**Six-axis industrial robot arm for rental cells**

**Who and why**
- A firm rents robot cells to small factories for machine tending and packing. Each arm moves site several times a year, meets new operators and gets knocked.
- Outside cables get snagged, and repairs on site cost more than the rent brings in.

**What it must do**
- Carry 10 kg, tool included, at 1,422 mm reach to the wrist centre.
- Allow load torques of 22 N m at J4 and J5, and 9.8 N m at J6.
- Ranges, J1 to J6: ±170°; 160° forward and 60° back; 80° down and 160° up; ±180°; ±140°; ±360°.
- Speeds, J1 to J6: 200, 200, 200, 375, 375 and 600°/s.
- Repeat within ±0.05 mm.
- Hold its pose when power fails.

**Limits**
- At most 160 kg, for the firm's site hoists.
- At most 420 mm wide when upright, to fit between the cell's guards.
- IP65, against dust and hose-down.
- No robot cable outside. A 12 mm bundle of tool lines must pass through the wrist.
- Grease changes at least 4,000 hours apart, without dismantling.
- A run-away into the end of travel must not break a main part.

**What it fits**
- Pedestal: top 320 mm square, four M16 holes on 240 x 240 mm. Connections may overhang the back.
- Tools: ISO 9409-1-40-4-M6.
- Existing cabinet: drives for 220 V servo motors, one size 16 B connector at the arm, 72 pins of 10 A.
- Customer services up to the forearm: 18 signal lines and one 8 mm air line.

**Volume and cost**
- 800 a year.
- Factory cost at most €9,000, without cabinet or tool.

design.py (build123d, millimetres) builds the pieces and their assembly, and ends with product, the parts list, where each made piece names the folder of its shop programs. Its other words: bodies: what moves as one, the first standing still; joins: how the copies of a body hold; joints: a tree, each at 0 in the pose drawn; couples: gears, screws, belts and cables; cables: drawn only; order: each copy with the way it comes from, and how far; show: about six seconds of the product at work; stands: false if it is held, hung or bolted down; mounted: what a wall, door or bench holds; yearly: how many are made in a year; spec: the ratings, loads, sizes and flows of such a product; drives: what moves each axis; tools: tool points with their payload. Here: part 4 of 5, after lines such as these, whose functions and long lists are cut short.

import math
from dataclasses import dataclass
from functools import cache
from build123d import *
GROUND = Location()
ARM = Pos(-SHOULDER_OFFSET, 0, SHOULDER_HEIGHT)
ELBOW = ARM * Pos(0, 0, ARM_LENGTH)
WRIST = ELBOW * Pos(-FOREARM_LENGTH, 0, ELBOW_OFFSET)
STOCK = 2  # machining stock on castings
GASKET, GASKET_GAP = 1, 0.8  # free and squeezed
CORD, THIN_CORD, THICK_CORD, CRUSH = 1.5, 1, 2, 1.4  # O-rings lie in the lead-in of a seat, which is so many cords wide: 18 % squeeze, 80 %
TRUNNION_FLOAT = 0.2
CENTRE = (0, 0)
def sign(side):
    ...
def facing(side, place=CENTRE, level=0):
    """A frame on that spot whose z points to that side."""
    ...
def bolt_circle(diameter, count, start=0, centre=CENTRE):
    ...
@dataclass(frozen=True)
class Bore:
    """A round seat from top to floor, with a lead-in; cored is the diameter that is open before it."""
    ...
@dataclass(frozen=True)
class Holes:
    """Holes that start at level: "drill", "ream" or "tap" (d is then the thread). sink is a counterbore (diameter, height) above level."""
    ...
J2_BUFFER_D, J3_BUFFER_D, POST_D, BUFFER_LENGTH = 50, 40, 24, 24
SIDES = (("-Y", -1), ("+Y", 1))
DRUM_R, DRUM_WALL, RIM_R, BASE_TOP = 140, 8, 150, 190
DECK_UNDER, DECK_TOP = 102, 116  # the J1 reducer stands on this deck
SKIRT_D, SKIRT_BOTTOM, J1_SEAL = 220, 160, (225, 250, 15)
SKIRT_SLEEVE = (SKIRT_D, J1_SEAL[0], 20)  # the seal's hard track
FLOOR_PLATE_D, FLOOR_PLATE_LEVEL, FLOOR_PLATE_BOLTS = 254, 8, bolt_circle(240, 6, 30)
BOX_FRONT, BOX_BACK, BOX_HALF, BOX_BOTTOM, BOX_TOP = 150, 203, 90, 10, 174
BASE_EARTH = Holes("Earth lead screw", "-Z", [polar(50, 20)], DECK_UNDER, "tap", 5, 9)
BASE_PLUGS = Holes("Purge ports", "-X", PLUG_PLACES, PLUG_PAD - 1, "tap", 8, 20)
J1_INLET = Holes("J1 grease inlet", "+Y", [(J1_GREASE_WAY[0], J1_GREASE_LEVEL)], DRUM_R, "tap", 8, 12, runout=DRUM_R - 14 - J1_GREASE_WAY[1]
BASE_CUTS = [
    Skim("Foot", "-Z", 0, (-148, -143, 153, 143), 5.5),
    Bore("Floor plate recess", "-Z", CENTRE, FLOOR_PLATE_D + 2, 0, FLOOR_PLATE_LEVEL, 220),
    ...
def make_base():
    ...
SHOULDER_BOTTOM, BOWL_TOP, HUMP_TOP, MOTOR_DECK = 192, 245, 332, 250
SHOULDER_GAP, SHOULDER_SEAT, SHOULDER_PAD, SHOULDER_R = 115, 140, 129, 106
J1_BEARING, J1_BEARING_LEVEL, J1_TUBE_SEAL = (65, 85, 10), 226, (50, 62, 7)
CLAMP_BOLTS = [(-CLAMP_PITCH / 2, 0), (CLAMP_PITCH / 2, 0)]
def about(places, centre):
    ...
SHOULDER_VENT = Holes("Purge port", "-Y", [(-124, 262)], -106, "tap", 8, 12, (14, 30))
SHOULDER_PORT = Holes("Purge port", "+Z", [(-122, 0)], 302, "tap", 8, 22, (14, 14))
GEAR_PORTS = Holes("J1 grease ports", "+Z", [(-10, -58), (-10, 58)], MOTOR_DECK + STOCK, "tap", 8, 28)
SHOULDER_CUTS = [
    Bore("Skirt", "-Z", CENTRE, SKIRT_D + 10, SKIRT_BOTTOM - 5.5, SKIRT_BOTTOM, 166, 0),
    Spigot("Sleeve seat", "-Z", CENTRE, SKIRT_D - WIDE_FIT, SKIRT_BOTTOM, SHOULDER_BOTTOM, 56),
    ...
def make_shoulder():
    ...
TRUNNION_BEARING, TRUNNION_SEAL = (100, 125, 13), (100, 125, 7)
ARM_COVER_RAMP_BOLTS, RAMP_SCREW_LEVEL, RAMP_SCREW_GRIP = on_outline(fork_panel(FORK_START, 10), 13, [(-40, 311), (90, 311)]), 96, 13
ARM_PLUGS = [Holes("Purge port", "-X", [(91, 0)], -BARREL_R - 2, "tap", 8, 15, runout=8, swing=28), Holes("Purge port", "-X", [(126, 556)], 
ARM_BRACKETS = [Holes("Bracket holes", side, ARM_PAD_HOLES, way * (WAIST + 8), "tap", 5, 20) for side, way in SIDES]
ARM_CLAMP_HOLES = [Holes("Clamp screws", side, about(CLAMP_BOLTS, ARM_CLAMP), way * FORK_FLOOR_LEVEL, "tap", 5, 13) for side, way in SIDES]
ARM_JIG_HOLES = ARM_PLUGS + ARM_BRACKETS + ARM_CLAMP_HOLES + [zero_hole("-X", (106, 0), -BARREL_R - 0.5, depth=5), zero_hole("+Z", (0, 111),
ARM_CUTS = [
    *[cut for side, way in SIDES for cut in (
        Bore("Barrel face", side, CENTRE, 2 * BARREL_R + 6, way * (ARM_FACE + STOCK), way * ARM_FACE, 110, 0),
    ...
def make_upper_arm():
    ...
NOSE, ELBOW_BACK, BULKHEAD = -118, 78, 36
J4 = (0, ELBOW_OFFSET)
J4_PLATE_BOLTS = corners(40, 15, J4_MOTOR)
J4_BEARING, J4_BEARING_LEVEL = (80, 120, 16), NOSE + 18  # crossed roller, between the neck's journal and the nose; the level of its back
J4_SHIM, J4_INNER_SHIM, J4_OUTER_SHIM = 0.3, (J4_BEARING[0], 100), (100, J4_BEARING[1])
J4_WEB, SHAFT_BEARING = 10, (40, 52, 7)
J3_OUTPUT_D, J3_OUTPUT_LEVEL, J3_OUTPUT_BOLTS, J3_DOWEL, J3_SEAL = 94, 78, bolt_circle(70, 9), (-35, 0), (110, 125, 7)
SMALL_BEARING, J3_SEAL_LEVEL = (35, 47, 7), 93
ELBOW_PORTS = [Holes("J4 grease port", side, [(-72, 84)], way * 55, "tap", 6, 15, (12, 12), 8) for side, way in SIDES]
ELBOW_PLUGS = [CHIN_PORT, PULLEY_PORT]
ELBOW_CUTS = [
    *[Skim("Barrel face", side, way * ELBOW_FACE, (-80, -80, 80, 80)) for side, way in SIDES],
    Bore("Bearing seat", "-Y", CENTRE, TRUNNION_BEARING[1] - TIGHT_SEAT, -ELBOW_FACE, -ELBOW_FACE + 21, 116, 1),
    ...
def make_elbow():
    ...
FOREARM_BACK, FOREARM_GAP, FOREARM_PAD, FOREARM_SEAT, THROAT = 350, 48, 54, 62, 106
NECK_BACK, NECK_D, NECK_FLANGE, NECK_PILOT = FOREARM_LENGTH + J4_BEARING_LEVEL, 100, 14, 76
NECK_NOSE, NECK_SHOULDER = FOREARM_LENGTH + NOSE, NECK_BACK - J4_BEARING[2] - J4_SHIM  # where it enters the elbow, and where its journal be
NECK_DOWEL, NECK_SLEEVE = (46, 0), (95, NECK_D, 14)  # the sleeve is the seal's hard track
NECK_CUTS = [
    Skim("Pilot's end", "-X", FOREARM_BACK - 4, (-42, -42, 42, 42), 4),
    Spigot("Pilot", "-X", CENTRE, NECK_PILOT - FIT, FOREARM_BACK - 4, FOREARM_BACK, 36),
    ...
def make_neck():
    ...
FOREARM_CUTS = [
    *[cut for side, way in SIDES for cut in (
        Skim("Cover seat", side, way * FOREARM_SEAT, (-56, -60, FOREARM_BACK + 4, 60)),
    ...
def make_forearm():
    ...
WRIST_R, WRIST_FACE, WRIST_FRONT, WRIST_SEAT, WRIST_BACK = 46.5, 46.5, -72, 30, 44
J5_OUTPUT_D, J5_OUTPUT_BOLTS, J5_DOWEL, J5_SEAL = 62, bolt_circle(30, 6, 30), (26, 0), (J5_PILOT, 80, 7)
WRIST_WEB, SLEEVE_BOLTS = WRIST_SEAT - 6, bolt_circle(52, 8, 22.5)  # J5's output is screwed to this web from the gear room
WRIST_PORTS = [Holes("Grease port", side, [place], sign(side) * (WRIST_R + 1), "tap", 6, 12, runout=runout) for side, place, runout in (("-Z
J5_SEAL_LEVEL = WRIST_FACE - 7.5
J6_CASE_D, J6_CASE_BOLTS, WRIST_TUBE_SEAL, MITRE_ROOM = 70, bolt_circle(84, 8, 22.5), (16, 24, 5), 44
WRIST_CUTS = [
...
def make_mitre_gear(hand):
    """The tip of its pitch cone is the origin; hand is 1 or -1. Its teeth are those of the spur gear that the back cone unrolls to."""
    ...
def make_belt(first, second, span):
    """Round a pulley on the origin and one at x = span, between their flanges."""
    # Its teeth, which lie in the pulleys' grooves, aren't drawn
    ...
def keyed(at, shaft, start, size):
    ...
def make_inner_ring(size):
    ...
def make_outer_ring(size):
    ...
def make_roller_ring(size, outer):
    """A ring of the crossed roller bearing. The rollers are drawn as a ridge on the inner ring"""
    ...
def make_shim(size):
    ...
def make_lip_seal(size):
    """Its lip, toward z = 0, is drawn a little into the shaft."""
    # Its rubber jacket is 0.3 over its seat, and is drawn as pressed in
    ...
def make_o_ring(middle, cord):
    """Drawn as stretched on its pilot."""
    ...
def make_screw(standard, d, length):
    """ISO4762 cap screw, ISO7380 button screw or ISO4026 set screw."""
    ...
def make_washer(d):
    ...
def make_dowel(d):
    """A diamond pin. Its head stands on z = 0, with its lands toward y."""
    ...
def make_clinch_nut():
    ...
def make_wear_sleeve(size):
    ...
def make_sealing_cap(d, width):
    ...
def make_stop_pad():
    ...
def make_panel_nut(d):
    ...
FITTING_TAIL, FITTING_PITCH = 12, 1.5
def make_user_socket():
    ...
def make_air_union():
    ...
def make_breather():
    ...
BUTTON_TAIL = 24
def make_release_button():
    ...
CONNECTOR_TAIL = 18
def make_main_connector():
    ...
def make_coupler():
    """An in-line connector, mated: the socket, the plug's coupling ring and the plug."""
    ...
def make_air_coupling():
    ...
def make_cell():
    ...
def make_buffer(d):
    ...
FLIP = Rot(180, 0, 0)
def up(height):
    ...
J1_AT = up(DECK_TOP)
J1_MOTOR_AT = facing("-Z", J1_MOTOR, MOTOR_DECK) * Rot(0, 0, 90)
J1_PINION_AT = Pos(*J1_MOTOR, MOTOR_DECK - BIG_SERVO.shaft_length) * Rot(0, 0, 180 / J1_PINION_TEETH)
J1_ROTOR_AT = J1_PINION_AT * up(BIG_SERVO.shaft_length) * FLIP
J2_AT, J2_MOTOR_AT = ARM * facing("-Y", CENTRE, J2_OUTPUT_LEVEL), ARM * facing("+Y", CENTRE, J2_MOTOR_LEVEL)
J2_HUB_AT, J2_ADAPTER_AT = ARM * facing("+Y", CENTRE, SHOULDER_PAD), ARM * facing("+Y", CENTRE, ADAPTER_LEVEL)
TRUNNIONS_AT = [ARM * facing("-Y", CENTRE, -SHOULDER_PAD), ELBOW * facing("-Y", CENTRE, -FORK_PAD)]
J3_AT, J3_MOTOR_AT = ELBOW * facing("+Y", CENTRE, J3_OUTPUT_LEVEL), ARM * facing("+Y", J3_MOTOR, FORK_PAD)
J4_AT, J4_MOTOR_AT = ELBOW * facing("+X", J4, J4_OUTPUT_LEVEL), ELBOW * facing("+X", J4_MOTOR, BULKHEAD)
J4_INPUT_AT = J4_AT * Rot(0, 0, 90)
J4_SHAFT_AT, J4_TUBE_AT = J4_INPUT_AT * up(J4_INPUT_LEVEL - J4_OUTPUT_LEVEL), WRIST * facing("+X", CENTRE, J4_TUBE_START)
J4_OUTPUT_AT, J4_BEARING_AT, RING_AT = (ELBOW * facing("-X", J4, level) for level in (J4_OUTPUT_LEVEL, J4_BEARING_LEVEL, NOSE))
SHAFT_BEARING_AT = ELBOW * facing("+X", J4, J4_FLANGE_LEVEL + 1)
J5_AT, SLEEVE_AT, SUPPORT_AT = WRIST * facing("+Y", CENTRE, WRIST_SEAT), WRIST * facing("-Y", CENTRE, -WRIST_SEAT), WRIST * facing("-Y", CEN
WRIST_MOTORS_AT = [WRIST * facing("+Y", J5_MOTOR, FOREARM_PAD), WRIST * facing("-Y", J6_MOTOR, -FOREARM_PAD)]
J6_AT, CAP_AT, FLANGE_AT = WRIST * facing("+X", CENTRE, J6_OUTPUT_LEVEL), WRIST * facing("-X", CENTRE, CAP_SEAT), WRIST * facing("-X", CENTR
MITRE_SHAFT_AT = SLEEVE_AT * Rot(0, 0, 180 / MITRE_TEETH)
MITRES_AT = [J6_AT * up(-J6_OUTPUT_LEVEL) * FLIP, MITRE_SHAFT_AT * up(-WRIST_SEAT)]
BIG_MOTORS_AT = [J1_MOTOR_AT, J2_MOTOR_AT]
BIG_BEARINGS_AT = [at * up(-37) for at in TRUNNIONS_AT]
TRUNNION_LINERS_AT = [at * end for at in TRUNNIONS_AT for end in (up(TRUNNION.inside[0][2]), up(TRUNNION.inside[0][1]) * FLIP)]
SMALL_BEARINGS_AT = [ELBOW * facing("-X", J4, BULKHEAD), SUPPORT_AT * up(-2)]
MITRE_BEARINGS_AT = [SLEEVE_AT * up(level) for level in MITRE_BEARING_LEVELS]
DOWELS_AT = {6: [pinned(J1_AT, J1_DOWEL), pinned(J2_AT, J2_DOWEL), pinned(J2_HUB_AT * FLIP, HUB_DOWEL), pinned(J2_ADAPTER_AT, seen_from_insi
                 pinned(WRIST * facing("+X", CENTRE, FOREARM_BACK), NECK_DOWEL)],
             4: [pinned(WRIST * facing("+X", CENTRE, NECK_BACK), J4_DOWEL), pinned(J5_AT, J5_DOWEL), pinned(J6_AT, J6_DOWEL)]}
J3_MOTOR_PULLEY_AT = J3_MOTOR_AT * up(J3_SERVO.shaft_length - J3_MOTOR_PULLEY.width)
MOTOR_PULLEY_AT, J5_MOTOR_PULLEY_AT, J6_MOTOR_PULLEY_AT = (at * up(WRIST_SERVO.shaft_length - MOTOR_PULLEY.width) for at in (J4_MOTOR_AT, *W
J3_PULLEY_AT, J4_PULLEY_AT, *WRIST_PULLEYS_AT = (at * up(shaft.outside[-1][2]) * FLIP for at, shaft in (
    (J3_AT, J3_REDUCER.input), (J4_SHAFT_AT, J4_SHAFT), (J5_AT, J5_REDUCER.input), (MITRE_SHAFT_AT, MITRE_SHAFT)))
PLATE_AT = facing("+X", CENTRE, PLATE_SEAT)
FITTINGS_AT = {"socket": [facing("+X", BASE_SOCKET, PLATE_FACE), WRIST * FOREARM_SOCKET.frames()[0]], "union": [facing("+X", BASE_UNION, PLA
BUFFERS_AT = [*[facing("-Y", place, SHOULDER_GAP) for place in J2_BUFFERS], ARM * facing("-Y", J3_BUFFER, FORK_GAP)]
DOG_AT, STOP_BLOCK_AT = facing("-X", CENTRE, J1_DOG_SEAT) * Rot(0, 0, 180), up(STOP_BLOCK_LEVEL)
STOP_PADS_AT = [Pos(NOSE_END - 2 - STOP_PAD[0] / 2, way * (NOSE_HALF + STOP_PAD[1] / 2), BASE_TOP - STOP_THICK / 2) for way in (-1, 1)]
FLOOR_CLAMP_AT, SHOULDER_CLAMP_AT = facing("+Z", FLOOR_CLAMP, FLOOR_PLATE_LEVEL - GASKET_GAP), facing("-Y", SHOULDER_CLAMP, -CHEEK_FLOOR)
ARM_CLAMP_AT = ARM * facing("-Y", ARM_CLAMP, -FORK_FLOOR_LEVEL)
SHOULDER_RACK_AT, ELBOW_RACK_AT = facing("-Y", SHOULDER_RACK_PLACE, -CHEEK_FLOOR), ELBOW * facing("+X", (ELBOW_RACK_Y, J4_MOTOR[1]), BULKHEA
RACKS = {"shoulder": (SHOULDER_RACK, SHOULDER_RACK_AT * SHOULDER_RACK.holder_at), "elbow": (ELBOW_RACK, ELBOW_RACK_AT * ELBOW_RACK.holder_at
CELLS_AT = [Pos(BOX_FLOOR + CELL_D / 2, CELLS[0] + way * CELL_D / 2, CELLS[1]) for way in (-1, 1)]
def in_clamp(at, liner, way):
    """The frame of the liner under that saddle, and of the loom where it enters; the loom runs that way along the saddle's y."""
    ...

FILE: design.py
FLOOR_LINER_AT, SHOULDER_LINER_AT = in_clamp(FLOOR_CLAMP_AT, LOOM_LINER, -1), in_clamp(SHOULDER_CLAMP_AT, LOOM_LINER, 1)
ARM_LINER_AT = in_clamp(ARM_CLAMP_AT, ARM_LINER, 1)
COUPLERS = {"power": "Power connector", "signal": "Signal connector", "user": "User connector", "air": "Air coupling"}


def couplers(kind):
    """The body and the frame of each in-line connector of that kind."""
    return [(body, at * Pos(*place, GROMMET_THICK)) for body, (rack, at) in RACKS.items() for name, place in rack.ways().items() if name.endswith(kind)]


def belted(motor_pulley, driven_pulley, first, second):
    """The belt between two placed pulleys."""
    axis = motor_pulley.z_axis.direction
    reach = driven_pulley.position - motor_pulley.position
    reach -= axis * reach.dot(axis)
    return Location(Plane(motor_pulley.position, x_dir=reach, z_dir=axis)) * make_belt(first, second, round(reach.length, 3))


def o_rings(link, cuts, name, play=0):
    """The rings in that piece's seats of that name, on pilots that have so much play."""
    seats_and_legs = [(cut, cut.lead + play / 2) for cut in cuts if isinstance(cut, Bore) and cut.name == name]
    lying = [(cut, leg / CRUSH, leg * (1 - math.sqrt(0.5))) for cut, leg in seats_and_legs]
    return [link * facing(cut.side, cut.place, cut.top) * up(-inset) * make_o_ring((cut.d - play) / 2 + inset, cord) for cut, cord, inset in lying]


def gasket_on(side, seat):
    """A gasket lies midway in its gap, and is squeezed from both faces."""
    return facing("-Y", CENTRE, sign(side) * (seat + GASKET_GAP / 2) + GASKET / 2) if side[1] == "Y" else facing(side, CENTRE, seat - SQUEEZE)


# ================================================================ screws, by what they hold
@dataclass(frozen=True)
class Screws:
    """One size of screw; places gives, for each body, the frames on which the heads bear."""
    d: int
    length: int
    places: dict
    standard: str = "ISO4762"

    @property
    def frames(self):
        return [frame for frames in self.places.values() for frame in frames]


def seats(at, cuts, name, lift=0, side=None):
    """The frames of the holes of that name, lifted by what the screws clamp."""
    return [at * frame for cut in cuts if isinstance(cut, Holes) and cut.name == name and side in (None, cut.side) for frame in cut.frames(lift)]


def both_ways(at, holes):
    """The frames of a far cover's holes, and of the near one's."""
    return [at * facing(side, place, way * holes.level) for side, way in SIDES for place in holes.places]


def motor_seats(at, servo):
    return [at * Pos(*place, -servo.flange) * FLIP for place in bolt_circle(servo.circle, 4, 45)]


def set_seat(at, level, tip, length):
    return [at * facing("+X", (0, level), tip + length)]


def pulley_seat(at, pulley, length):
    return set_seat(at, pulley.screw_level, pulley.seat, length)


COVER_GRIP, WASHER = GASKET_GAP + SCREW_LAND, {4: 0.8, 5: 1}
SCREWS = {
    "Carrier screw": Screws(10, 30, {"base": seats(GROUND, BASE_CUTS, "Reducer screws")}),
    "Tube screw": Screws(4, 12, {"base": seats(GROUND, BASE_CUTS, "Cable tube screws", 5)}),
    "Floor screw": Screws(4, 12, {"base": seats(GROUND, BASE_CUTS, "Floor plate screws", GASKET_GAP + FLOOR_PLATE.thickness)}),
    "Box screw": Screws(5, 16, {"base": seats(GROUND, BOX_JIG_HOLES, "Box screws")}),
    "Plate screw": Screws(4, 12, {"base": seats(GROUND, BOX_CUTS, "Plate screws", GASKET_GAP + PLATE_THICK)}),
    "Connector screw": Screws(4, 8, {"base": seats(PLATE_AT, CONNECTOR_PLATE.drilled, "Connector screws", 4)}),
    "Cell clamp screw": Screws(5, 8, {"base": seats(GROUND, BOX_JIG_HOLES, "Cell clamp screws", CLAMP_SHEET)}),
    "Board screw": Screws(3, 6, {"base": seats(GROUND, BOX_JIG_HOLES, "Board screws", BOARD_THICK)}),
    "Earth screw": Screws(5, 8, {"base": seats(GROUND, BOX_CUTS, "Earth lead seat", WASHER[5]) + EARTH_STUD.frames(WASHER[5]) + BASE_EARTH.frames(WASHER[5])}),
    "Stop screw": Screws(8, 20, {"base": seats(STOP_BLOCK_AT, STOP_BLOCK.drilled, "Screw holes")}),
    "Dog screw": Screws(12, 35, {"shoulder": seats(DOG_AT, STOP_DOG.drilled, "Screw holes")}, "ISO7380"),

    "J1 case screw": Screws(8, 35, {"shoulder": seats(J1_AT, J1_REDUCER.case.cuts, "Screw holes")}),
    "Gear screw": Screws(5, 25, {"J1 gear": seats(up(J1_GEAR_LEVEL), J1_GEAR.cuts, "Screw holes")}),
    "Large motor screw": Screws(8, 25, {"shoulder": motor_seats(J1_MOTOR_AT, BIG_SERVO), "upper arm": motor_seats(J2_MOTOR_AT, BIG_SERVO)}),
    "Hood screw": Screws(4, 12, {"shoulder": seats(GROUND, HOOD_CUTS, "Screw holes")}),
    "J2 output screw": Screws(10, 30, {"shoulder": seats(J2_HUB_AT, J2_HUB.cuts, "Reducer screws")}),
    "Hub screw": Screws(8, 20, {"shoulder": seats(J2_HUB_AT, J2_HUB.cuts, "Cheek screws")}),
    "J2 case screw": Screws(6, 25, {"upper arm": seats(J2_AT, J2_REDUCER.case.cuts, "Screw holes")}),
    "Adapter screw": Screws(6, 16, {"upper arm": seats(J2_ADAPTER_AT, J2_ADAPTER.cuts, "Arm screws")}),
    "Draw screw": Screws(8, 20, {"J2 rotor": [J2_AT * up(J2_REDUCER.input.inside[0][1]) * FLIP]}),
    "Trunnion screw": Screws(5, 16, {body: seats(at, TRUNNION.cuts, "Screw holes") for body, at in zip(("shoulder", "upper arm"), TRUNNIONS_AT)}),
    "Clamp screw": Screws(5, 8, {"shoulder": seats(GROUND, SHOULDER_CUTS, "Clamp screws", CLAMP_SHEET), "upper arm": seats(ARM, ARM_JIG_HOLES, "Clamp screws", CLAMP_SHEET, "-Y")}),
    "Floor clamp screw": Screws(5, 8, {"base": [FLOOR_CLAMP_AT * Pos(*place, -FLOOR_PLATE.thickness) * FLIP for place in CLAMP_BOLTS]}, "ISO7380"),
    "Shoulder rack screw": Screws(5, 10, {"shoulder": seats(GROUND, SHOULDER_CUTS, "Bracket screws", BRACKET_SHEET)}),
    "Elbow rack screw": Screws(4, 16, {"elbow": [ELBOW_RACK_AT * Pos(*place, BRACKET_SHEET) for place in ELBOW_RACK.bolts]}),
    "Guide screw": Screws(4, 16, {"elbow": [ELBOW * frame for frame in GUIDE_HOLES.frames()]}),
    "Shoulder cover screw": Screws(4, 12, {"shoulder": seats(GROUND, SHOULDER_CUTS, "Cover screws", COVER_GRIP)}),
    "Arm cover screw": Screws(4, 12, {"upper arm": seats(ARM, ARM_CUTS, "Cover screws", COVER_GRIP) + seats(ARM, ARM_CUTS, "Cover toe screws", COVER_GRIP)}),
    "Ramp screw": Screws(4, 20, {"upper arm": seats(ARM, ARM_CUTS, "Cover ramp screws", RAMP_SCREW_GRIP)}),
    "J3 case screw": Screws(5, 30, {"upper arm": seats(J3_AT, J3_REDUCER.case.cuts, "Screw holes")}),
    "J3 output screw": Screws(8, 70, {"elbow": seats(J3_AT, J3_REDUCER.output.cuts, "Screw holes")}),
    "J3 motor screw": Screws(5, 14, {"upper arm": motor_seats(J3_MOTOR_AT, J3_SERVO)}),
    "J3 plate screw": Screws(5, 14, {"upper arm": seats(ARM, ARM_CUTS, "Motor plate screws", J3_PLATE.thickness + WASHER[5])}),
    "Small motor screw": Screws(5, 12, {"elbow": motor_seats(J4_MOTOR_AT, J4_SERVO), "forearm": [seat for at in WRIST_MOTORS_AT for seat in motor_seats(at, WRIST_SERVO)]}),
    "Small plate screw": Screws(4, 12, {"elbow": [ELBOW * facing("+X", place, BULKHEAD + MOTOR_PLATE + WASHER[4]) for place in J4_PLATE_BOLTS if place[0] < 0],
                                        "forearm": seats(WRIST, FOREARM_CUTS, "Motor plate screws", MOTOR_PLATE + WASHER[4])}),
    "J4 case screw": Screws(4, 12, {"elbow": seats(J4_AT, J4_REDUCER.case.cuts, "Screw holes")}),
    "Spline screw": Screws(4, 16, {"forearm": seats(J4_OUTPUT_AT, J4_OUTPUT.cuts, "Spline screws")}),
    "Bearing cap screw": Screws(3, 12, {"elbow": [RING_AT * Pos(*place, BEARING_CAP_THICK) for place in CAP_BOLTS]}),
    "Drive shaft screw": Screws(3, 10, {"J4 input": seats(J4_INPUT_AT, J4_REDUCER.input.cuts, "Tapped holes", 5)}),
    "Ring screw": Screws(3, 16, {"elbow": seats(RING_AT, BLUE_RING.cuts, "Screw holes")}),
    "Elbow cover screw": Screws(4, 12, {"elbow": seats(ELBOW, ELBOW_CUTS, "Cover screws", COVER_GRIP)}),
    "J4 output screw": Screws(5, 20, {"forearm": seats(WRIST, NECK_CUTS, "Reducer screw seats")}),
    "Neck screw": Screws(6, 25, {"forearm": seats(WRIST, FOREARM_CUTS, "Neck screws", NECK_FLANGE)}),
    "Forearm cover screw": Screws(4, 12, {"forearm": seats(WRIST, FOREARM_CUTS, "Cover screws", COVER_GRIP)}),
    "J5 flange screw": Screws(3, 14, {"forearm": seats(WRIST, FOREARM_CUTS, "Flange screws", 8)}),
    "J5 output screw": Screws(5, 12, {"wrist": [WRIST * facing("-Y", place, WRIST_WEB) for place in J5_OUTPUT_BOLTS]}),
    "Sleeve screw": Screws(3, 12, {"wrist": seats(SLEEVE_AT, WRIST_SLEEVE.cuts, "Screw holes")}),
    "Cap screw": Screws(3, 25, {"wrist": seats(CAP_AT, WRIST_CAP.cuts, "Screw holes")}),
    "Flange screw": Screws(3, 10, {"flange": seats(FLANGE_AT, TOOL_FLANGE.cuts, "Screw holes")}),
    "Short set screw": Screws(4, 4, {"J3 rotor": pulley_seat(J3_MOTOR_PULLEY_AT, J3_MOTOR_PULLEY, 4), "J4 rotor": pulley_seat(MOTOR_PULLEY_AT, MOTOR_PULLEY, 4),
                                     "J4 input": pulley_seat(J4_PULLEY_AT, J4_PULLEY, 4)}, "ISO4026"),
    "Set screw": Screws(4, 5, {
        "J1 rotor": [J1_PINION_AT * facing("-X", (0, PINION_SCREW), -BIG_SERVO.shaft / 2 - 5)], "J3 input": pulley_seat(J3_PULLEY_AT, J3_PULLEY, 5),
        **{body: pulley_seat(at, WRIST_PULLEY, 5) for body, at in zip(("J5 input", "J6 mitre", "J6 rotor", "J5 rotor"), (*WRIST_PULLEYS_AT, J6_MOTOR_PULLEY_AT, J5_MOTOR_PULLEY_AT))}}, "ISO4026"),
    "Mitre screw": Screws(4, 4, {body: set_seat(at, MITRE_SCREW.places[0][1], MITRE_BORE / 2 + LOW_KEY[2], 4) for body, at in zip(("J6 input", "J6 mitre"), MITRES_AT)}, "ISO4026"),
    "Port plug": Screws(8, 8, {"base": BASE_PLUGS.frames(-1) + J1_INLET.frames(-1.5), "shoulder": GEAR_PORTS.frames(-STOCK) + SHOULDER_VENT.frames() + SHOULDER_PORT.frames(),
                               "upper arm": seats(ARM, ARM_PLUGS, "Purge port", -4), "elbow": [ELBOW * frame for holes in ELBOW_PLUGS for frame in holes.frames(-1)]}, "ISO4026"),
    "J2 grease plug": Screws(8, 8, {"shoulder": seats(J2_HUB_AT, J2_HUB.cuts, "Grease ports")}, "ISO4026"),
    "J3 grease plug": Screws(6, 6, {"upper arm": seats(J3_AT, J3_REDUCER.case.cuts, "Grease ports", -3)}, "ISO4026"),
    "Wrist grease plug": Screws(6, 6, {"wrist": seats(WRIST, WRIST_PORTS, "Grease port", -1.5)}, "ISO4026"),
    "Cover plug": Screws(6, 6, {"shoulder": both_ways(GROUND, COVER_PORT)}, "ISO7380"),
    "Bracket screw": Screws(5, 8, {"shoulder": both_ways(GROUND, SHOULDER_STUDS), "upper arm": both_ways(ARM, ARM_STUDS), "forearm": both_ways(WRIST, FOREARM_STUDS)}, "ISO7380"),
    "Blanking screw": Screws(5, 8, {"upper arm": seats(ARM, ARM_BRACKETS, "Bracket holes") + seats(ARM, ARM_CLAMP_HOLES, "Clamp screws", side="+Y")}, "ISO4026"),
    "Elbow plug": Screws(6, 6, {"elbow": seats(ELBOW, ELBOW_PORTS, "J4 grease port")}, "ISO7380"),
}


def screws(name):
    kind = SCREWS[name]
    return [frame * make_screw(kind.standard, kind.d, kind.length) for frame in kind.frames]


def washers(name):
    kind = SCREWS[name]
    return [frame * up(-WASHER[kind.d]) * make_washer(kind.d) for frame in kind.frames]


# ================================================================ harness
def course(*rows):
    """The loom's middle line, from rows of (body, link, point, heading) and, where the loom is turned, the way that its width lies."""
    stations, before, across = [], None, None
    for body, link, point, heading, *turned_to in rows:
        heading = Vector(heading).normalized()
        across = Vector(turned_to[0]) if turned_to else across - (before + heading) * (across.dot(heading) / (1 + before.dot(heading)))
        across, before = (across - heading * across.dot(heading)).normalized(), heading
        stations.append((body, link * Location(Plane(point, x_dir=across, z_dir=heading)), True))
    return stations


def clamped(body, at):
    """The loom, straight through the liner in that frame."""
    return [(body, at * up(level), True) for level in (-2, LINER_THICK + 2)]


X, Y, Z = Vector(1, 0, 0), Vector(0, 1, 0), Vector(0, 0, 1)
CONNECTOR_BACK, FITTING_BACK = PLATE_FACE - CONNECTOR_TAIL, PLATE_FACE - FITTING_TAIL
FROM_CONNECTOR = course(("base", GROUND, (CONNECTOR_BACK, CONNECTOR[0], 66), -X, Z), ("base", GROUND, (135, -42, 60), -X))
# The loom lies in a loop round the base, which gives 180 of slack: the plate is wired on the bench, and is drawn out, still plugged, to change the cells.
SERVICE_LOOP = course(("base", GROUND, (10, -76, 55), -X, Z), ("base", GROUND, (-84, 18, 50), Y), ("base", GROUND, (-84, 60, 46), (0, 1, -0.15), (-0.4, 0, 1)),
                      ("base", GROUND, (-42, 103, 36), (1, 0, -0.2), (0, 1, 0.7))) + clamped("base", FLOOR_LINER_AT)
# Free length between the grips, and twist from the middle of the range: J1 500 (340 degrees a metre), J2 620 (180), J3 450 (270), J4 540 (330).
# The lines are torsion-rated robot cable (360 degrees a metre), and each free length runs in a braided sleeve, which isn't drawn
THROUGH_J1 = course(("base", GROUND, (0, 0, 72), Z, X), ("base", GROUND, (0, 0, 94), Z), ("shoulder", GROUND, (0, 0, 252), Z), ("shoulder", GROUND, (-5, 7, 294), (-0.25, -0.05, 1), X),
                    ("shoulder", GROUND, (-16, -28, 326), (-0.25, -1, 0), X), ("shoulder", GROUND, (-24, -66, 304), (-0.15, -0.7, -0.7), X),
                    ("shoulder", GROUND, (-28, -104, 290), -Y, X)) + clamped("shoulder", SHOULDER_LINER_AT)
OVER_THE_CHEEK = course(("shoulder", ARM, (73, -156, 28), (-1, -0.2, 0.2), (0.4, -0.1, 1)), ("shoulder", ARM, (40, -158, 22), (-1, 0.2, -0.55), (-0.6, -0.2, 0.8)),
                        ("shoulder", ARM, (12, -135, 8), (-0.5, 1, -0.1), (-0.2, -1, 1)))
THROUGH_J2 = course(("upper arm", ARM, (0, -83, 39), (0, 0.65, 0.75), X), ("upper arm", ARM, (2, -65, 76), (0.1, 0.3, 1)))
UP_THE_WAIST = course(("upper arm", ARM, (20, -58, 190), (0.15, 0, 1), X), ("upper arm", ARM, (36, -62, 300), (0, -0.25, 1), X),
                      ("upper arm", ARM, (36, -100, 364), (0, -0.7, 1), X)) + clamped("upper arm", ARM_LINER_AT)
# The loom winds over J3's axis under the near cover, so that the joint winds and unwinds it.
THROUGH_J3 = course(("upper arm", ELBOW, (53, -133, -70), (0.2, -0.2, 1), (0.3, -1, 0)), ("upper arm", ELBOW, (57, -142, -21), (0, -0.15, 1), -Y), ("upper arm", ELBOW, (5, -148, 57), -X, -Y),
                    ("upper arm", ELBOW, (-36, -144, 16), (-0.1, 0.3, -1), (0.5, -1, -0.5)), ("elbow", ELBOW, (-28, -107, -17), (0.25, 1, -0.1), (1, 0, -1)),
                    ("elbow", ELBOW, (-21, -76, -12), (0.25, 1, 0.4), (0.7, 0, -1)))
THROUGH_J4 = course(("elbow", ELBOW, (GUIDE_END + 29, 21, 29), (0, -1, 1), (0, 1, 1)), ("elbow", ELBOW, (GUIDE_END, *J4), -X),
                    ("forearm", WRIST, (J4_TUBE_START - 8, 0, 0), -X, Y), ("forearm", WRIST, (FOREARM_BACK + 60, 0, 0), -X))


def points(body, link, *rows):
    """Single points of a cable, as (point, heading)."""
    return [(body, link * Location(Plane(point, z_dir=heading)), False) for point, heading in rows]


def into_plug(body, at, servo, way, heading):
    """A cable's end in the power plug (-1) or the encoder's (1); heading is the motor's own."""
    return points(body, at, (servo.plug(way) - Vector(heading) * (5.5 if heading.X else 7), heading))


def cable(d, finish, stations):
    return {"d": d, "finish": finish, "through": [[body, [round(v, 2) for v in at.position], [round(v, 3) for v in at.z_axis.direction]] for body, at, _ in stations]}


def gripped(body, link, place, level, heading):
    return points(body, link, *[((level + GROMMET_THICK / 2 + way * heading.X * (GROMMET_THICK / 2 + 1), *place), heading) for way in (-1, 1)])


def in_rack(body, name, *levels):
    rack, at = RACKS[body]
    return points(body, at, *[((*rack.ways()[name], level), -Z) for level in levels])


def into_rack(body, name):
    return in_rack(body, name, GROMMET_THICK + COUPLER_LENGTH)


def to_arm(name, *slot):
    """From the shoulder's rack to the arm's clamp; slot is the line's own way past J2's encoder, if it has one."""
    return in_rack("shoulder", name, GROMMET_THICK, -1) + OVER_THE_CHEEK + (points("upper arm", ARM, *slot) or THROUGH_J2) + UP_THE_WAIST


def to_elbow(name):
    return to_arm(name) + THROUGH_J3 + gripped("elbow", ELBOW, ELBOW_WAYS[name], ELBOW_GROMMET_LEVEL, X)


def down_the_elbow(name):
    """Down the near side, and round into the elbow's rack."""
    u, v = ELBOW_RACK.ways()[name]
    bend = 29 + u / 2
    return points("elbow", RACKS["elbow"][1], ((u - bend, v, GROMMET_THICK + COUPLER_LENGTH + bend), X)) + into_rack("elbow", name)


def to_forearm(name):
    """Out of the elbow's rack, up the far side, and through J4."""
    u, v = ELBOW_RACK.ways()[name]
    bend = 24 + u / 4
    rising = points("elbow", RACKS["elbow"][1], ((u - bend, v, -1 - bend), -X))
    return in_rack("elbow", name, GROMMET_THICK, -1) + rising + THROUGH_J4 + gripped("forearm", WRIST, FOREARM_WAYS[name], FOREARM_GROMMET_LEVEL, -X)


def line(name, *runs):
    """It keeps its lane where it runs in the loom."""
    d, lane = LINES[name]
    return cable(d, JACKETS[name.split()[-1]], [(body, at * Pos(*lane) if in_loom else at, in_loom) for run in runs for body, at, in_loom in run])


def from_fitting(place):
    return points("base", GROUND, ((FITTING_BACK, *place), -X), ((BOX_FRONT - 12, place[0] - 16, place[1] - 10), (-1, -0.6, -0.15)))


def to_shoulder(name):
    return {"user": from_fitting(BASE_SOCKET), "air": from_fitting(BASE_UNION)}.get(name, FROM_CONNECTOR) + SERVICE_LOOP + THROUGH_J1


JACKETS, EARTH = {"power": "orange plastic", "signal": "green plastic", "user": "grey plastic", "air": "blue plastic"}, "yellow plastic"
J5_MOTOR_AT, J6_MOTOR_AT = WRIST_MOTORS_AT
PLUG_TOP, PLUGS = BOARD_LEVEL + BOARD_THICK + 2, about(BOARD_PLUGS, BOARD)
EARTH_LUG = (EARTH_SEAT + 6, *EARTH_POINT)
CABLES = [
    # the base's loom
    line("J1 power", to_shoulder("J1 power"), points("shoulder", GROUND, ((-7, -129, 374), X), ((22, -130, 345), -Z), ((19, -130, 326), (-0.2, 0, -1)), ((12, -102, 298), (-0.2, 1, 0)),
                                                     ((8, -50, 330), (-0.05, 0.6, 0.8)), ((4, -4, 359), (0.1, 1, 0)), ((40, 33.5, 359), X)), into_plug("shoulder", J1_MOTOR_AT, BIG_SERVO, -1, -Y)),
    line("J1 signal", to_shoulder("J1 signal"), points("shoulder", GROUND, ((-5, -130, 364), X), ((14, -131, 345), -Z), ((11, -131, 328), (-0.2, 0, -1)), ((4, -106, 305), (0, 1, 0)),
                                                       ((6, -64, 324), (0.1, 0.6, 0.8)), ((34, -34, 360), X)), into_plug("shoulder", J1_MOTOR_AT, BIG_SERVO, 1, -Y)),
    *[line(name, to_shoulder(name), into_rack("shoulder", name)) for name in SHOULDER_RACK.ways()],
    # the arm's loom
    line("J2 power", to_arm("J2 power", ((-22, -85, 27), (-0.1, 0.6, 0.8)), ((-22, -66, 74), (0.15, 0.1, 1))),
         points("upper arm", ARM, ((-1, -140, 470), -X), ((-31, -142, 440), -Z), ((-18, -141, 398), (0.3, 0.2, -1)), ((-2, -100, 350), (0.1, 0.8, -0.6)), ((-2, -45, 285), (-0.1, 0.35, -1)),
                ((-14, -26, 199), -Z), ((-33.5, -65, 60), -Z)), into_plug("upper arm", J2_MOTOR_AT, BIG_SERVO, -1, Y)),

    line("J2 signal", to_arm("J2 signal", ((22, -85, 27), (0.1, 0.6, 0.8)), ((22, -66, 74), (0, 0.1, 1))),
         points("upper arm", ARM, ((11, -148, 468), -X), ((-17, -150, 440), -Z), ((-8, -147, 398), (0.3, 0.25, -1)), ((8, -100, 352), (0.1, 0.8, -0.5)), ((12, -40, 290), (0.1, 0.4, -1)),
                ((36, -24, 199), (0.1, 0, -1)), ((33.5, -65, 60), -Z)), into_plug("upper arm", J2_MOTOR_AT, BIG_SERVO, 1, Y)),
    line("J3 power", to_arm("J3 power"), points("upper arm", ARM, ((-5, -122, 466), -X), ((-31, -128, 440), -Z), ((-17, -130, 404), (0.35, 0.1, -1)), ((-4, -98, 372), (0, 1, -0.15))),
         into_plug("upper arm", J3_MOTOR_AT, J3_SERVO, -1, Z)),
    line("J3 signal", to_arm("J3 signal"), points("upper arm", ARM, ((4, -130, 458), -X), ((-15, -134, 440), -Z), ((-5, -133, 408), (0.35, 0.2, -1)), ((7, -100, 384), (0.2, 1, -0.15))),
         into_plug("upper arm", J3_MOTOR_AT, J3_SERVO, 1, Z)),
    line("J4 power", to_elbow("J4 power"), points("elbow", ELBOW, ((66, -18, 4), Y), ((66, 18, 4), Y), ((39, 45, 4), -X), ((22, 45, 4), -X), ((-16, 12, -4), (-0.65, -0.75, -0.15)),
                                                  ((-49, -20, -10.5), (-1, -0.4, -0.1))), into_plug("elbow", J4_MOTOR_AT, J4_SERVO, -1, -Y)),
    line("J4 signal", to_elbow("J4 signal"), points("elbow", ELBOW, ((46, -36, 3), (1, 0, -0.2)), ((64, -18, -3), Y), ((64, 18, -3), Y), ((46, 37, 3), (-1, 0, 0.15)), ((20, 37, 4), -X),
                                                    ((-44, 26, -10), (-1, -0.15, -0.25))), into_plug("elbow", J4_MOTOR_AT, J4_SERVO, 1, -Y)),
    *[line(name, to_elbow(name), down_the_elbow(name)) for name in ELBOW_RACK.ways()],
    # the wrist's loom
    line("J5 power", to_forearm("J5 power"), points("forearm", WRIST, ((254, -32, -35), -X)), into_plug("forearm", J5_MOTOR_AT, WRIST_SERVO, -1, -Y)),
    line("J5 signal", to_forearm("J5 signal"), into_plug("forearm", J5_MOTOR_AT, WRIST_SERVO, 1, -X)),
    line("J6 power", to_forearm("J6 power"), points("forearm", WRIST, ((272, 31, -38), -X), ((178, 31, -38), -X)), into_plug("forearm", J6_MOTOR_AT, WRIST_SERVO, -1, Y)),
    line("J6 signal", to_forearm("J6 signal"), points("forearm", WRIST, ((272, 31, 38), -X), ((218, 31, 37), -X)), into_plug("forearm", J6_MOTOR_AT, WRIST_SERVO, 1, -Y)),
    line("user", to_forearm("user"), points("forearm", FITTINGS_AT["socket"][1], ((0, 0, -FITTING_TAIL), Z))),
    line("air", to_forearm("air"), points("forearm", FITTINGS_AT["union"][1], ((0, 0, -FITTING_TAIL), Z))),
    # the connector box
    *[cable(2, "red plastic", points("base", GROUND, (at.position + Z * CELL_LENGTH / 2, Z), ((at.position.X + 9 * k + 4, -12, 163), -Y), ((PLUG_TOP + 11, PLUGS[k][0], PLUGS[k][1] + 16), -Z),
                                          ((PLUG_TOP, *PLUGS[k]), -X))) for k, at in enumerate(CELLS_AT)],
    # The back-up lead and the earth lead also hang in loops, into the base.
    cable(2, "red plastic", points("base", GROUND, ((PLUG_TOP, *PLUGS[2]), X), ((178, -36, 96), (0, 1, -0.6)), ((160, -16, 85), -X), ((100, -16, 85), -X), ((91, -7, 85), Y), ((100, 2, 85), X),
                                   ((158, -8, 86), (1, -0.2, 0.1)), ((174, -22, 104), (0, -0.6, 1)), ((CONNECTOR_BACK, CONNECTOR[0] + 10, 120), X))),
    cable(3, EARTH, points("base", GROUND, ((CONNECTOR_BACK, CONNECTOR[0] + 12, 56), -X), ((150, -16, 36), (-1, 0.3, -0.1)), ((80, 14, 32), Y), ((150, 40, 34), X), ((182, 62, 44), (0, 1, 0.3)), (EARTH_LUG, -X))),
    cable(3, EARTH, points("base", GROUND, (EARTH_LUG, X), ((178, 62, 56), (0, -1, 0.4)), ((160, 50, 60), -X), ((70, 24, 70), (-1, -0.3, 0.2)), ((*BASE_EARTH.places[0], DECK_UNDER - 6), Z))),
    cable(3, "white plastic", points("base", GROUND, ((PLATE_FACE - BUTTON_TAIL, *RELEASE_BUTTON), -X), ((168, 0, 52), (0, -1, 0.4)), ((CONNECTOR_BACK, CONNECTOR[0] + 13, 76), X))),
]


if __name__ == "__main__":
    assembly = Compound(children=[
        # base
        GROUND * make_base(),  # Base-1
        up(BASE_TOP - J1_SEAL[2]) * make_lip_seal(J1_SEAL),  # Skirt seal-1
        up(DECK_UNDER) * make_j1_cable_tube(),  # J1 cable tube-1
        up(DECK_UNDER) * make_j1_tube_liner(),  # J1 tube liner-1
        up(FLOOR_PLATE_LEVEL + SQUEEZE) * FLIP * make_floor_gasket(),  # Floor gasket-1
        up(FLOOR_PLATE_LEVEL - GASKET_GAP - FLOOR_PLATE.thickness) * make_floor_plate(),  # Floor plate-1
        STOP_BLOCK_AT * make_stop_block(),  # Stop block-1
        *[at * make_stop_pad() for at in STOP_PADS_AT],  # Stop pad
        FLOOR_CLAMP_AT * make_floor_clamp(),  # Floor clamp-1
        *[at * make_loom_liner() for at in (FLOOR_LINER_AT, SHOULDER_LINER_AT)],  # Loom liner
        *[FLOOR_CLAMP_AT * Pos(*place, CLAMP_SHEET) * make_clinch_nut() for place in CLAMP_BOLTS],  # Clinch nut
        gasket_on("+X", BOX_FRONT) * make_box_gasket(),  # Box gasket-1
        GROUND * make_connector_box(),  # Connector box-1
        *[at * make_cell() for at in CELLS_AT],  # Cell
        facing("+X", CELLS, BOX_FLOOR) * make_cell_clamp(),  # Cell clamp-1
        facing("+X", BOARD, BOARD_LEVEL) * make_battery_board(),  # Battery board-1
        gasket_on("+X", BOX_BACK) * make_plate_gasket(),  # Plate gasket-1
        PLATE_AT * make_connector_plate(),  # Connector plate-1
        facing("+X", CONNECTOR, PLATE_FACE) * make_main_connector(),  # Main connector-1
        *[at * make_user_socket() for at in FITTINGS_AT["socket"]],  # User socket
        *[at * make_air_union() for at in FITTINGS_AT["union"]],  # Air union
        facing("+X", BREATHER, PLATE_FACE) * make_breather(),  # Breather-1
        facing("+X", RELEASE_BUTTON, PLATE_FACE) * make_release_button(),  # Release button-1
        *[facing("-X", place, PLATE_SEAT) * make_panel_nut(16) for place in (BASE_SOCKET, BASE_UNION, RELEASE_BUTTON)],  # Panel nut
        facing("-X", BREATHER, PLATE_SEAT) * make_panel_nut(12),  # Breather nut-1
        # J1 and shoulder
        J1_AT * make_output(J1_REDUCER),  # J1 reducer carrier-1
        J1_AT * make_case(J1_REDUCER),  # J1 reducer case-1
        J1_AT * make_input(J1_REDUCER),  # J1 reducer input-1
        up(J1_GEAR_LEVEL) * make_j1_gear(),  # J1 gear-1
        up(J1_BEARING_LEVEL) * make_inner_ring(J1_BEARING),  # Gear bearing inner ring-1
        up(J1_BEARING_LEVEL) * make_outer_ring(J1_BEARING),  # Gear bearing outer ring-1
        GROUND * make_shoulder(),  # Shoulder-1
        up(SHOULDER_BOTTOM - SKIRT_SLEEVE[2]) * make_wear_sleeve(SKIRT_SLEEVE),  # Skirt sleeve-1
        up(MOTOR_DECK - 9) * make_lip_seal(J1_TUBE_SEAL),  # J1 tube seal-1
        J1_PINION_AT * make_j1_pinion(),  # J1 pinion-1
        *[at * make_stator(BIG_SERVO) for at in BIG_MOTORS_AT],  # Large stator
        *[at * make_rotor(BIG_SERVO) for at in (J1_ROTOR_AT, J2_MOTOR_AT)],  # Large rotor
        *[at * make_brake(BIG_SERVO) for at in BIG_MOTORS_AT],  # Large brake
        *[at * make_encoder(BIG_SERVO) for at in BIG_MOTORS_AT],  # Large encoder
        gasket_on("+Z", HUMP_TOP) * make_hood_gasket(),  # Hood gasket-1
        GROUND * make_motor_hood(),  # Motor hood-1
        DOG_AT * make_stop_dog(),  # Stop dog-1
        *[at * make_stop_post() for at in BUFFERS_AT],  # Stop post
        *[at * make_buffer(J2_BUFFER_D) for at in BUFFERS_AT[:2]],  # Buffer
        BUFFERS_AT[2] * make_buffer(J3_BUFFER_D),  # J3 buffer-1
        SHOULDER_CLAMP_AT * make_shoulder_clamp(),  # Shoulder clamp-1
        SHOULDER_RACK_AT * make_shoulder_bracket(),  # Shoulder bracket-1
        RACKS["shoulder"][1] * make_shoulder_holder(),  # Shoulder holder-1
        *[at * make_coupler() for _, at in couplers("power")],  # Power connector
        *[at * make_coupler() for _, at in couplers("signal")],  # Signal connector
        *[at * make_coupler() for _, at in couplers("user")],  # User connector
        *[at * make_air_coupling() for _, at in couplers("air")],  # Air coupling
        *[gasket_on(side, SHOULDER_SEAT) * make_shoulder_gasket() for side, _ in SIDES],  # Shoulder gasket
        GROUND * make_near_shoulder_cover(),  # Near shoulder cover-1
        GROUND * make_far_shoulder_cover(),  # Far shoulder cover-1
        # J2 and upper arm
        J2_HUB_AT * make_j2_hub(),  # J2 hub-1
        J2_HUB_AT * up(-5.5 - HUB_CAP[1]) * make_sealing_cap(*HUB_CAP),  # Hub cap-1
        J2_AT * make_output(J2_REDUCER),  # J2 reducer carrier-1
        J2_AT * make_case(J2_REDUCER),  # J2 reducer case-1
        J2_AT * make_input(J2_REDUCER),  # J2 reducer input-1
        J2_ADAPTER_AT * make_j2_adapter(),  # J2 adapter-1
        *[at * make_trunnion() for at in TRUNNIONS_AT],  # Trunnion
        *[at * make_trunnion_liner() for at in TRUNNION_LINERS_AT],  # Trunnion liner
        J2_MOTOR_AT * up(BIG_SERVO.back - ENCODER_LENGTH - GUARD_WALL) * make_encoder_guard(),  # Encoder guard-1
        *[at * make_inner_ring(TRUNNION_BEARING) for at in BIG_BEARINGS_AT],  # Trunnion bearing inner ring
        *[at * make_outer_ring(TRUNNION_BEARING) for at in BIG_BEARINGS_AT],  # Trunnion bearing outer ring
        *[at * up(TRUNNION_BEARING[2] + 0.5) * make_lip_seal(TRUNNION_SEAL) for at in BIG_BEARINGS_AT],  # Trunnion seal
        ARM * make_upper_arm(),  # Upper arm-1
        ARM_CLAMP_AT * make_arm_clamp(),  # Arm clamp-1
        ARM_LINER_AT * make_arm_liner(),  # Arm liner-1
        ARM * make_near_arm_gasket(),  # Near arm gasket-1
        ARM * make_far_arm_gasket(),  # Far arm gasket-1
        ARM * make_near_arm_cover(),  # Near arm cover-1
        ARM * make_far_arm_cover(),  # Far arm cover-1
        # J3 and elbow
        J3_MOTOR_AT * make_stator(J3_SERVO),  # J3 stator-1
        J3_MOTOR_AT * make_rotor(J3_SERVO),  # J3 rotor-1
        J3_MOTOR_AT * make_brake(J3_SERVO),  # J3 brake-1
        J3_MOTOR_AT * make_encoder(J3_SERVO),  # J3 encoder-1
        J3_MOTOR_AT * make_j3_motor_plate(),  # J3 motor plate-1
        J3_MOTOR_PULLEY_AT * make_j3_motor_pulley(),  # J3 motor pulley-1
        J3_PULLEY_AT * make_j3_pulley(),  # J3 pulley-1
        belted(J3_MOTOR_PULLEY_AT, J3_PULLEY_AT, J3_MOTOR_PULLEY, J3_PULLEY),  # J3 belt-1
        J3_AT * make_output(J3_REDUCER),  # J3 reducer carrier-1
        J3_AT * make_case(J3_REDUCER),  # J3 reducer case-1
        J3_AT * make_input(J3_REDUCER),  # J3 reducer input-1
        J3_AT * up(J3_INPUT_SEAL_LEVEL) * make_lip_seal(J3_INPUT_SEAL),  # J3 reducer seal-1
        ELBOW * facing("+Y", CENTRE, J3_SEAL_LEVEL) * make_lip_seal(J3_SEAL),  # J3 seal-1
        ELBOW * make_elbow(),  # Elbow-1
        J3_AT * make_j3_pilot(),  # J3 pilot-1
        ELBOW * facing("+X", CENTRE, ELBOW_GROMMET_LEVEL) * make_elbow_grommet(),  # Elbow grommet-1
        ELBOW * make_tube_guide(),  # Tube guide-1
        ELBOW_RACK_AT * make_elbow_bracket(),  # Elbow bracket-1
        RACKS["elbow"][1] * make_elbow_holder(),  # Elbow holder-1
        ELBOW * gasket_on("+X", ELBOW_BACK) * make_elbow_gasket(),  # Elbow gasket-1
        ELBOW * make_elbow_cover(),  # Elbow cover-1
        # J4 and forearm
        J4_MOTOR_AT * make_stator(J4_SERVO),  # J4 stator-1
        J4_MOTOR_AT * make_rotor(J4_SERVO),  # J4 rotor-1
        J4_MOTOR_AT * make_brake(J4_SERVO),  # J4 brake-1
        J4_MOTOR_AT * make_encoder(J4_SERVO),  # J4 encoder-1
        J4_MOTOR_AT * make_j4_motor_plate(),  # J4 motor plate-1
        MOTOR_PULLEY_AT * make_motor_pulley(),  # Motor pulley-1
        J4_PULLEY_AT * make_j4_pulley(),  # J4 pulley-1
        belted(MOTOR_PULLEY_AT, J4_PULLEY_AT, MOTOR_PULLEY, J4_PULLEY),  # J4 belt-1
        J4_SHAFT_AT * make_j4_drive_shaft(),  # J4 drive shaft-1
        *[at * make_inner_ring(SMALL_BEARING) for at in SMALL_BEARINGS_AT],  # Small bearing inner ring
        *[at * make_outer_ring(SMALL_BEARING) for at in SMALL_BEARINGS_AT],  # Small bearing outer ring
        SHAFT_BEARING_AT * make_inner_ring(SHAFT_BEARING),  # Shaft bearing inner ring-1
        SHAFT_BEARING_AT * make_outer_ring(SHAFT_BEARING),  # Shaft bearing outer ring-1
        J4_AT * make_case(J4_REDUCER),  # J4 flexspline-1
        J4_AT * make_output(J4_REDUCER),  # J4 circular spline-1
        J4_INPUT_AT * make_input(J4_REDUCER),  # J4 wave generator-1
        J4_OUTPUT_AT * make_j4_output_plate(),  # J4 output plate-1
        J4_OUTPUT_AT * make_lip_seal(J4_SEAL),  # J4 seal-1
        J4_BEARING_AT * make_roller_ring(J4_BEARING, False),  # J4 bearing inner ring-1
        J4_BEARING_AT * make_roller_ring(J4_BEARING, True),  # J4 bearing outer ring-1
        J4_BEARING_AT * up(J4_BEARING[2]) * make_shim(J4_INNER_SHIM),  # J4 inner shim-1
        J4_BEARING_AT * FLIP * make_shim(J4_OUTER_SHIM),  # J4 outer shim-1
        RING_AT * make_bearing_cap(),  # Bearing cap-1
        RING_AT * make_blue_ring(),  # Blue ring-1
        RING_AT * up(BEARING_CAP_THICK) * make_lip_seal(RING_SEAL),  # Ring seal-1
        WRIST * make_neck(),  # Neck-1
        WRIST * facing("-X", CENTRE, NECK_NOSE) * make_wear_sleeve(NECK_SLEEVE),  # Neck sleeve-1
        J4_TUBE_AT * make_j4_cable_tube(),  # J4 cable tube-1
        J4_TUBE_AT * FLIP * make_tube_mouth(),  # Tube mouth-1
        WRIST * make_forearm(),  # Forearm-1
        WRIST * facing("+X", CENTRE, FOREARM_GROMMET_LEVEL) * make_forearm_grommet(),  # Forearm grommet-1
        *[WRIST * gasket_on(side, FOREARM_SEAT) * make_forearm_gasket() for side, _ in SIDES],  # Forearm gasket
        *[WRIST * gasket_on(side, FOREARM_SEAT) * make_window_gasket() for side, _ in SIDES],  # Window gasket
        *[WRIST * turn * make_forearm_cover() for turn in (FLIP, GROUND)],  # Forearm cover
        # J5, J6 and wrist
        *[at * make_stator(WRIST_SERVO) for at in WRIST_MOTORS_AT],  # Wrist stator
        *[at * make_rotor(WRIST_SERVO) for at in WRIST_MOTORS_AT],  # Wrist rotor
        *[at * make_brake(WRIST_SERVO) for at in WRIST_MOTORS_AT],  # Wrist brake
        *[at * make_encoder(WRIST_SERVO) for at in WRIST_MOTORS_AT],  # Wrist encoder
        *[at * make_wrist_motor_plate() for at in WRIST_MOTORS_AT],  # Wrist motor plate
        *[at * make_wrist_pulley() for at in (*WRIST_PULLEYS_AT, J6_MOTOR_PULLEY_AT, J5_MOTOR_PULLEY_AT)],  # Wrist pulley
        belted(J5_MOTOR_PULLEY_AT, WRIST_PULLEYS_AT[0], WRIST_PULLEY, WRIST_PULLEY),  # J5 belt-1
        belted(J6_MOTOR_PULLEY_AT, WRIST_PULLEYS_AT[1], WRIST_PULLEY, WRIST_PULLEY),  # J6 belt-1
        J5_AT * make_output(J5_REDUCER),  # J5 flexspline-1
        J5_AT * make_case(J5_REDUCER),  # J5 circular spline-1
        J5_AT * make_input(J5_REDUCER),  # J5 wave generator-1
        J5_AT * up(J5_INPUT_SEAL_LEVEL) * make_lip_seal(J5_INPUT_SEAL),  # J5 reducer seal-1
        WRIST * make_wrist_body(),  # Wrist body-1
        *[WRIST * facing(side, CENTRE, way * J5_SEAL_LEVEL) * make_lip_seal(J5_SEAL) for side, way in SIDES],  # Wrist seal
        SLEEVE_AT * make_wrist_sleeve(),  # Wrist sleeve-1
        SUPPORT_AT * make_wrist_support(),  # Wrist support-1

        MITRE_SHAFT_AT * make_mitre_shaft(),  # Mitre shaft-1
        keyed(MITRE_SHAFT_AT, 14, PULLEY_KEY_LEVEL, KEYS[14]),  # Key-1
        keyed(J4_SHAFT_AT, 35, J4_KEY_LEVEL, LOW_KEY),  # Low key-1
        keyed(MITRE_SHAFT_AT, MITRE_BORE, MITRE_KEY_LEVEL, LOW_KEY),  # Low key-2
        *[at * make_inner_ring(MITRE_BEARING) for at in MITRE_BEARINGS_AT],  # Mitre bearing inner ring
        *[at * make_outer_ring(MITRE_BEARING) for at in MITRE_BEARINGS_AT],  # Mitre bearing outer ring
        SLEEVE_AT * up(MITRE_BEARING_LEVELS[1] - MITRE_SEAL[2] - 1) * make_lip_seal(MITRE_SEAL),  # Mitre seal-1
        MITRES_AT[0] * make_mitre_gear(1),  # Mitre gear-1
        MITRES_AT[1] * make_mitre_gear(-1),  # Left-hand mitre gear-1
        J6_AT * make_output(J6_REDUCER),  # J6 flexspline-1
        J6_AT * make_case(J6_REDUCER),  # J6 circular spline-1
        J6_AT * make_input(J6_REDUCER),  # J6 wave generator-1
        CAP_AT * make_wrist_cap(),  # Wrist cap-1
        CAP_AT * up(CAP_SEAL_LEVEL) * make_lip_seal(CAP_SEAL),  # Cap seal-1
        FLANGE_AT * make_tool_flange(),  # Tool flange-1
        FLANGE_AT * up(6) * FLIP * make_wrist_tube(),  # Wrist tube-1
        WRIST * facing("+X", CENTRE, WRIST_BACK - 6) * make_lip_seal(WRIST_TUBE_SEAL),  # Wrist tube seal-1
        # O-rings
        *o_rings(GROUND, BASE_CUTS, "Cable tube seat"),  # Tube O-ring
        *o_rings(GROUND, SHOULDER_CUTS, "Reducer seat"),  # J1 O-ring
        *o_rings(GROUND, SHOULDER_CUTS, "Hub seat"),  # Hub O-ring
        *o_rings(GROUND, SHOULDER_CUTS, "Motor pilot") + o_rings(ARM, ARM_CUTS, "Reducer seat"),  # Pilot O-ring
        *o_rings(GROUND, SHOULDER_CUTS, "Trunnion seat", TRUNNION_FLOAT) + o_rings(ARM, ARM_CUTS, "Trunnion seat", TRUNNION_FLOAT),  # Trunnion O-ring
        *o_rings(ARM, ARM_CUTS, "Adapter seat"),  # Adapter O-ring
        *o_rings(WRIST, FOREARM_CUTS, "Neck seat"),  # Neck O-ring
        *o_rings(WRIST, FOREARM_CUTS, "Pilot seat"),  # J5 O-ring
        *o_rings(WRIST, WRIST_CUTS, "Reducer seat"),  # J6 O-ring
        # dowels, screws, washers and plugs
        *[at * make_dowel(6) for at in DOWELS_AT[6]],  # Dowel
        *[at * make_dowel(4) for at in DOWELS_AT[4]],  # Small dowel
        *screws("Carrier screw"),  # Carrier screw
        *screws("Tube screw"),  # Tube screw
        *screws("Floor screw"),  # Floor screw
        *screws("Box screw"),  # Box screw
        *screws("Plate screw"),  # Plate screw
        *screws("Connector screw"),  # Connector screw
        *screws("Cell clamp screw"),  # Cell clamp screw
        *screws("Board screw"),  # Board screw
        *screws("Earth screw"),  # Earth screw
        *screws("Stop screw"),  # Stop screw
        *screws("Dog screw"),  # Dog screw
        *screws("J1 case screw"),  # J1 case screw
        *screws("Gear screw"),  # Gear screw
        *screws("Large motor screw"),  # Large motor screw
        *screws("Hood screw"),  # Hood screw
        *screws("J2 output screw"),  # J2 output screw
        *screws("Hub screw"),  # Hub screw
        *screws("J2 case screw"),  # J2 case screw
        *screws("Adapter screw"),  # Adapter screw
        *screws("Trunnion screw"),  # Trunnion screw
        *screws("Draw screw"),  # Draw screw
        *screws("Clamp screw"),  # Clamp screw
        *screws("Floor clamp screw"),  # Floor clamp screw
        *screws("Shoulder rack screw"),  # Shoulder rack screw
        *screws("Elbow rack screw"),  # Elbow rack screw
        *screws("Guide screw"),  # Guide screw
        *screws("Shoulder cover screw"),  # Shoulder cover screw
        *screws("Arm cover screw"),  # Arm cover screw
        *screws("Ramp screw"),  # Ramp screw
        *screws("J3 case screw"),  # J3 case screw
        *screws("J3 output screw"),  # J3 output screw
        *screws("J3 motor screw"),  # J3 motor screw
        *screws("J3 plate screw"),  # J3 plate screw
        *screws("Small motor screw"),  # Small motor screw
        *screws("Small plate screw"),  # Small plate screw
        *screws("J4 case screw"),  # J4 case screw
        *screws("Spline screw"),  # Spline screw
        *screws("Bearing cap screw"),  # Bearing cap screw
        *screws("Drive shaft screw"),  # Drive shaft screw
        *screws("Ring screw"),  # Ring screw
        *screws("Elbow cover screw"),  # Elbow cover screw
        *screws("J4 output screw"),  # J4 output screw
        *screws("Neck screw"),  # Neck screw
        *screws("Forearm cover screw"),  # Forearm cover screw
        *screws("J5 flange screw"),  # J5 flange screw
        *screws("J5 output screw"),  # J5 output screw
        *screws("Sleeve screw"),  # Sleeve screw
        *screws("Cap screw"),  # Cap screw
        *screws("Flange screw"),  # Flange screw
        *screws("Short set screw"),  # Short set screw
        *screws("Set screw"),  # Set screw
        *screws("Mitre screw"),  # Mitre screw
        *screws("Port plug"),  # Port plug
        *screws("J2 grease plug"),  # J2 grease plug
        *screws("J3 grease plug"),  # J3 grease plug
        *screws("Wrist grease plug"),  # Wrist grease plug
        *screws("Cover plug"),  # Cover plug
        *screws("Bracket screw"),  # Bracket screw
        *screws("Blanking screw"),  # Blanking screw
        *screws("Elbow plug"),  # Elbow plug
        *washers("Earth screw"),  # Earth washer
        *washers("J3 plate screw"),  # J3 plate washer
        *washers("Small plate screw"),  # Small plate washer
    ])


# ================================================================ the product
IRON, CAST, ALLOY, SHEET, STEEL, GEAR_STEEL, STAINLESS, RUBBER = ("cast iron", "aluminium A356", "aluminium 6061-T6", "mild steel S235", "steel C45", "case-hardening steel 16MnCr5",
                                                                  "stainless steel 304", "rubber NBR")
# The six cast aluminium links are ordered from the foundry as A356-T6; covers and box stay as cast.
MADE = {
    (IRON, "white paint"): "Base",
    (CAST, "white paint"): "Shoulder, Upper arm, Elbow, Neck, Forearm, Wrist body, Connector box, Motor hood, Near shoulder cover, Far shoulder cover, Near arm cover, Far arm cover, Elbow cover, Forearm cover",
    (ALLOY, "#1e8fe6 paint"): "Blue ring",
    (ALLOY, "white paint"): "Wrist cap",
    (ALLOY, "aluminium"): "J2 adapter, J3 pilot, J4 output plate, Bearing cap, Wrist support, J3 motor pulley, J3 pulley, Motor pulley, J4 pulley, Wrist pulley",
    (SHEET, "zinc steel"): "Floor plate, Connector plate, J3 motor plate, J4 motor plate, Wrist motor plate, Floor clamp, Shoulder clamp, Arm clamp, Cell clamp, Shoulder bracket, Elbow bracket",
    ("structural steel S355", "white paint"): "Stop dog, Stop block",
    (STEEL, "blackened steel"): "J1 cable tube, J2 hub, Trunnion, J4 drive shaft, Wrist sleeve, Mitre shaft, Tool flange",
    ("alloy steel 42CrMo4", "zinc steel"): "Stop post",
    (GEAR_STEEL, "steel"): "J1 gear, J1 pinion",
    (STAINLESS, "stainless steel"): "J4 cable tube, Wrist tube",
    (RUBBER, "light grey plastic"): "Floor gasket, Box gasket, Plate gasket, Hood gasket, Shoulder gasket, Near arm gasket, Far arm gasket, Elbow gasket, Forearm gasket, Window gasket",
    (RUBBER, "black rubber"): "Loom liner, Arm liner, Elbow grommet, Forearm grommet, Shoulder holder, Elbow holder",
    ("PA12", "white plastic"): "J1 tube liner, Encoder guard, Tube guide, Tube mouth",
    ("PA6", "white plastic"): "Trunnion liner",
    ("FR4", "green plastic"): "Battery board",
}


def bought(name, material, finish, grams, holes=(), **more):
    threads = [thread for cut in holes if isinstance(cut, Holes) and cut.kind == "tap" for thread in cut.threads()]
    return {"bought": name, "material": material, "finish": finish, "grams": round(grams, 1), **({"threads": threads} if threads else {}), **more}


def servo_pieces(prefix, servo):
    shares = {"stator": (0.56, "black paint"), "rotor": (0.22, "steel"), "brake": (0.18, "black paint"), "encoder": (0.04, "black plastic")}
    return {f"{prefix} {part}": bought(servo.name, "steel", finish, share * servo.grams, servo.shaft_holes if part == "rotor" else ()) for part, (share, finish) in shares.items()}


CYCLOIDAL, STRAIN_WAVE = ("reducer carrier", "reducer case", "reducer input"), ("flexspline", "circular spline", "wave generator")
SILK_HAT = ("circular spline", "flexspline", "wave generator")


def reducer_pieces(joint, parts, reducer):
    shapes = ((reducer.output, 0.49), (reducer.case, 0.44), (reducer.input, 0.07))
    return {f"{joint} {part}": bought(reducer.name, "steel", "steel", share * reducer.grams, shape.cuts) for part, (shape, share) in zip(parts, shapes)}


def bearing_pieces(prefix, number, size, grams, kind="sealed ball bearing"):
    name = "{} {}, {} x {} x {}".format(kind, number, *size)
    return {f"{prefix} {ring} ring": bought(name, "steel", "steel", grams / 2) for ring in ("inner", "outer")}


def seal_piece(size):
    return bought("rotary lip seal FKM {} x {} x {}".format(*size), "rubber FKM", "black rubber", (size[1] ** 2 - size[0] ** 2) * size[2] / 1300)


def sleeve_piece(size):
    return bought("wear sleeve for a lip seal, hardened and ground stainless steel, {} x {} x {}".format(*size), "steel", "stainless steel", (size[1] ** 2 - size[0] ** 2) * size[2] / 164)
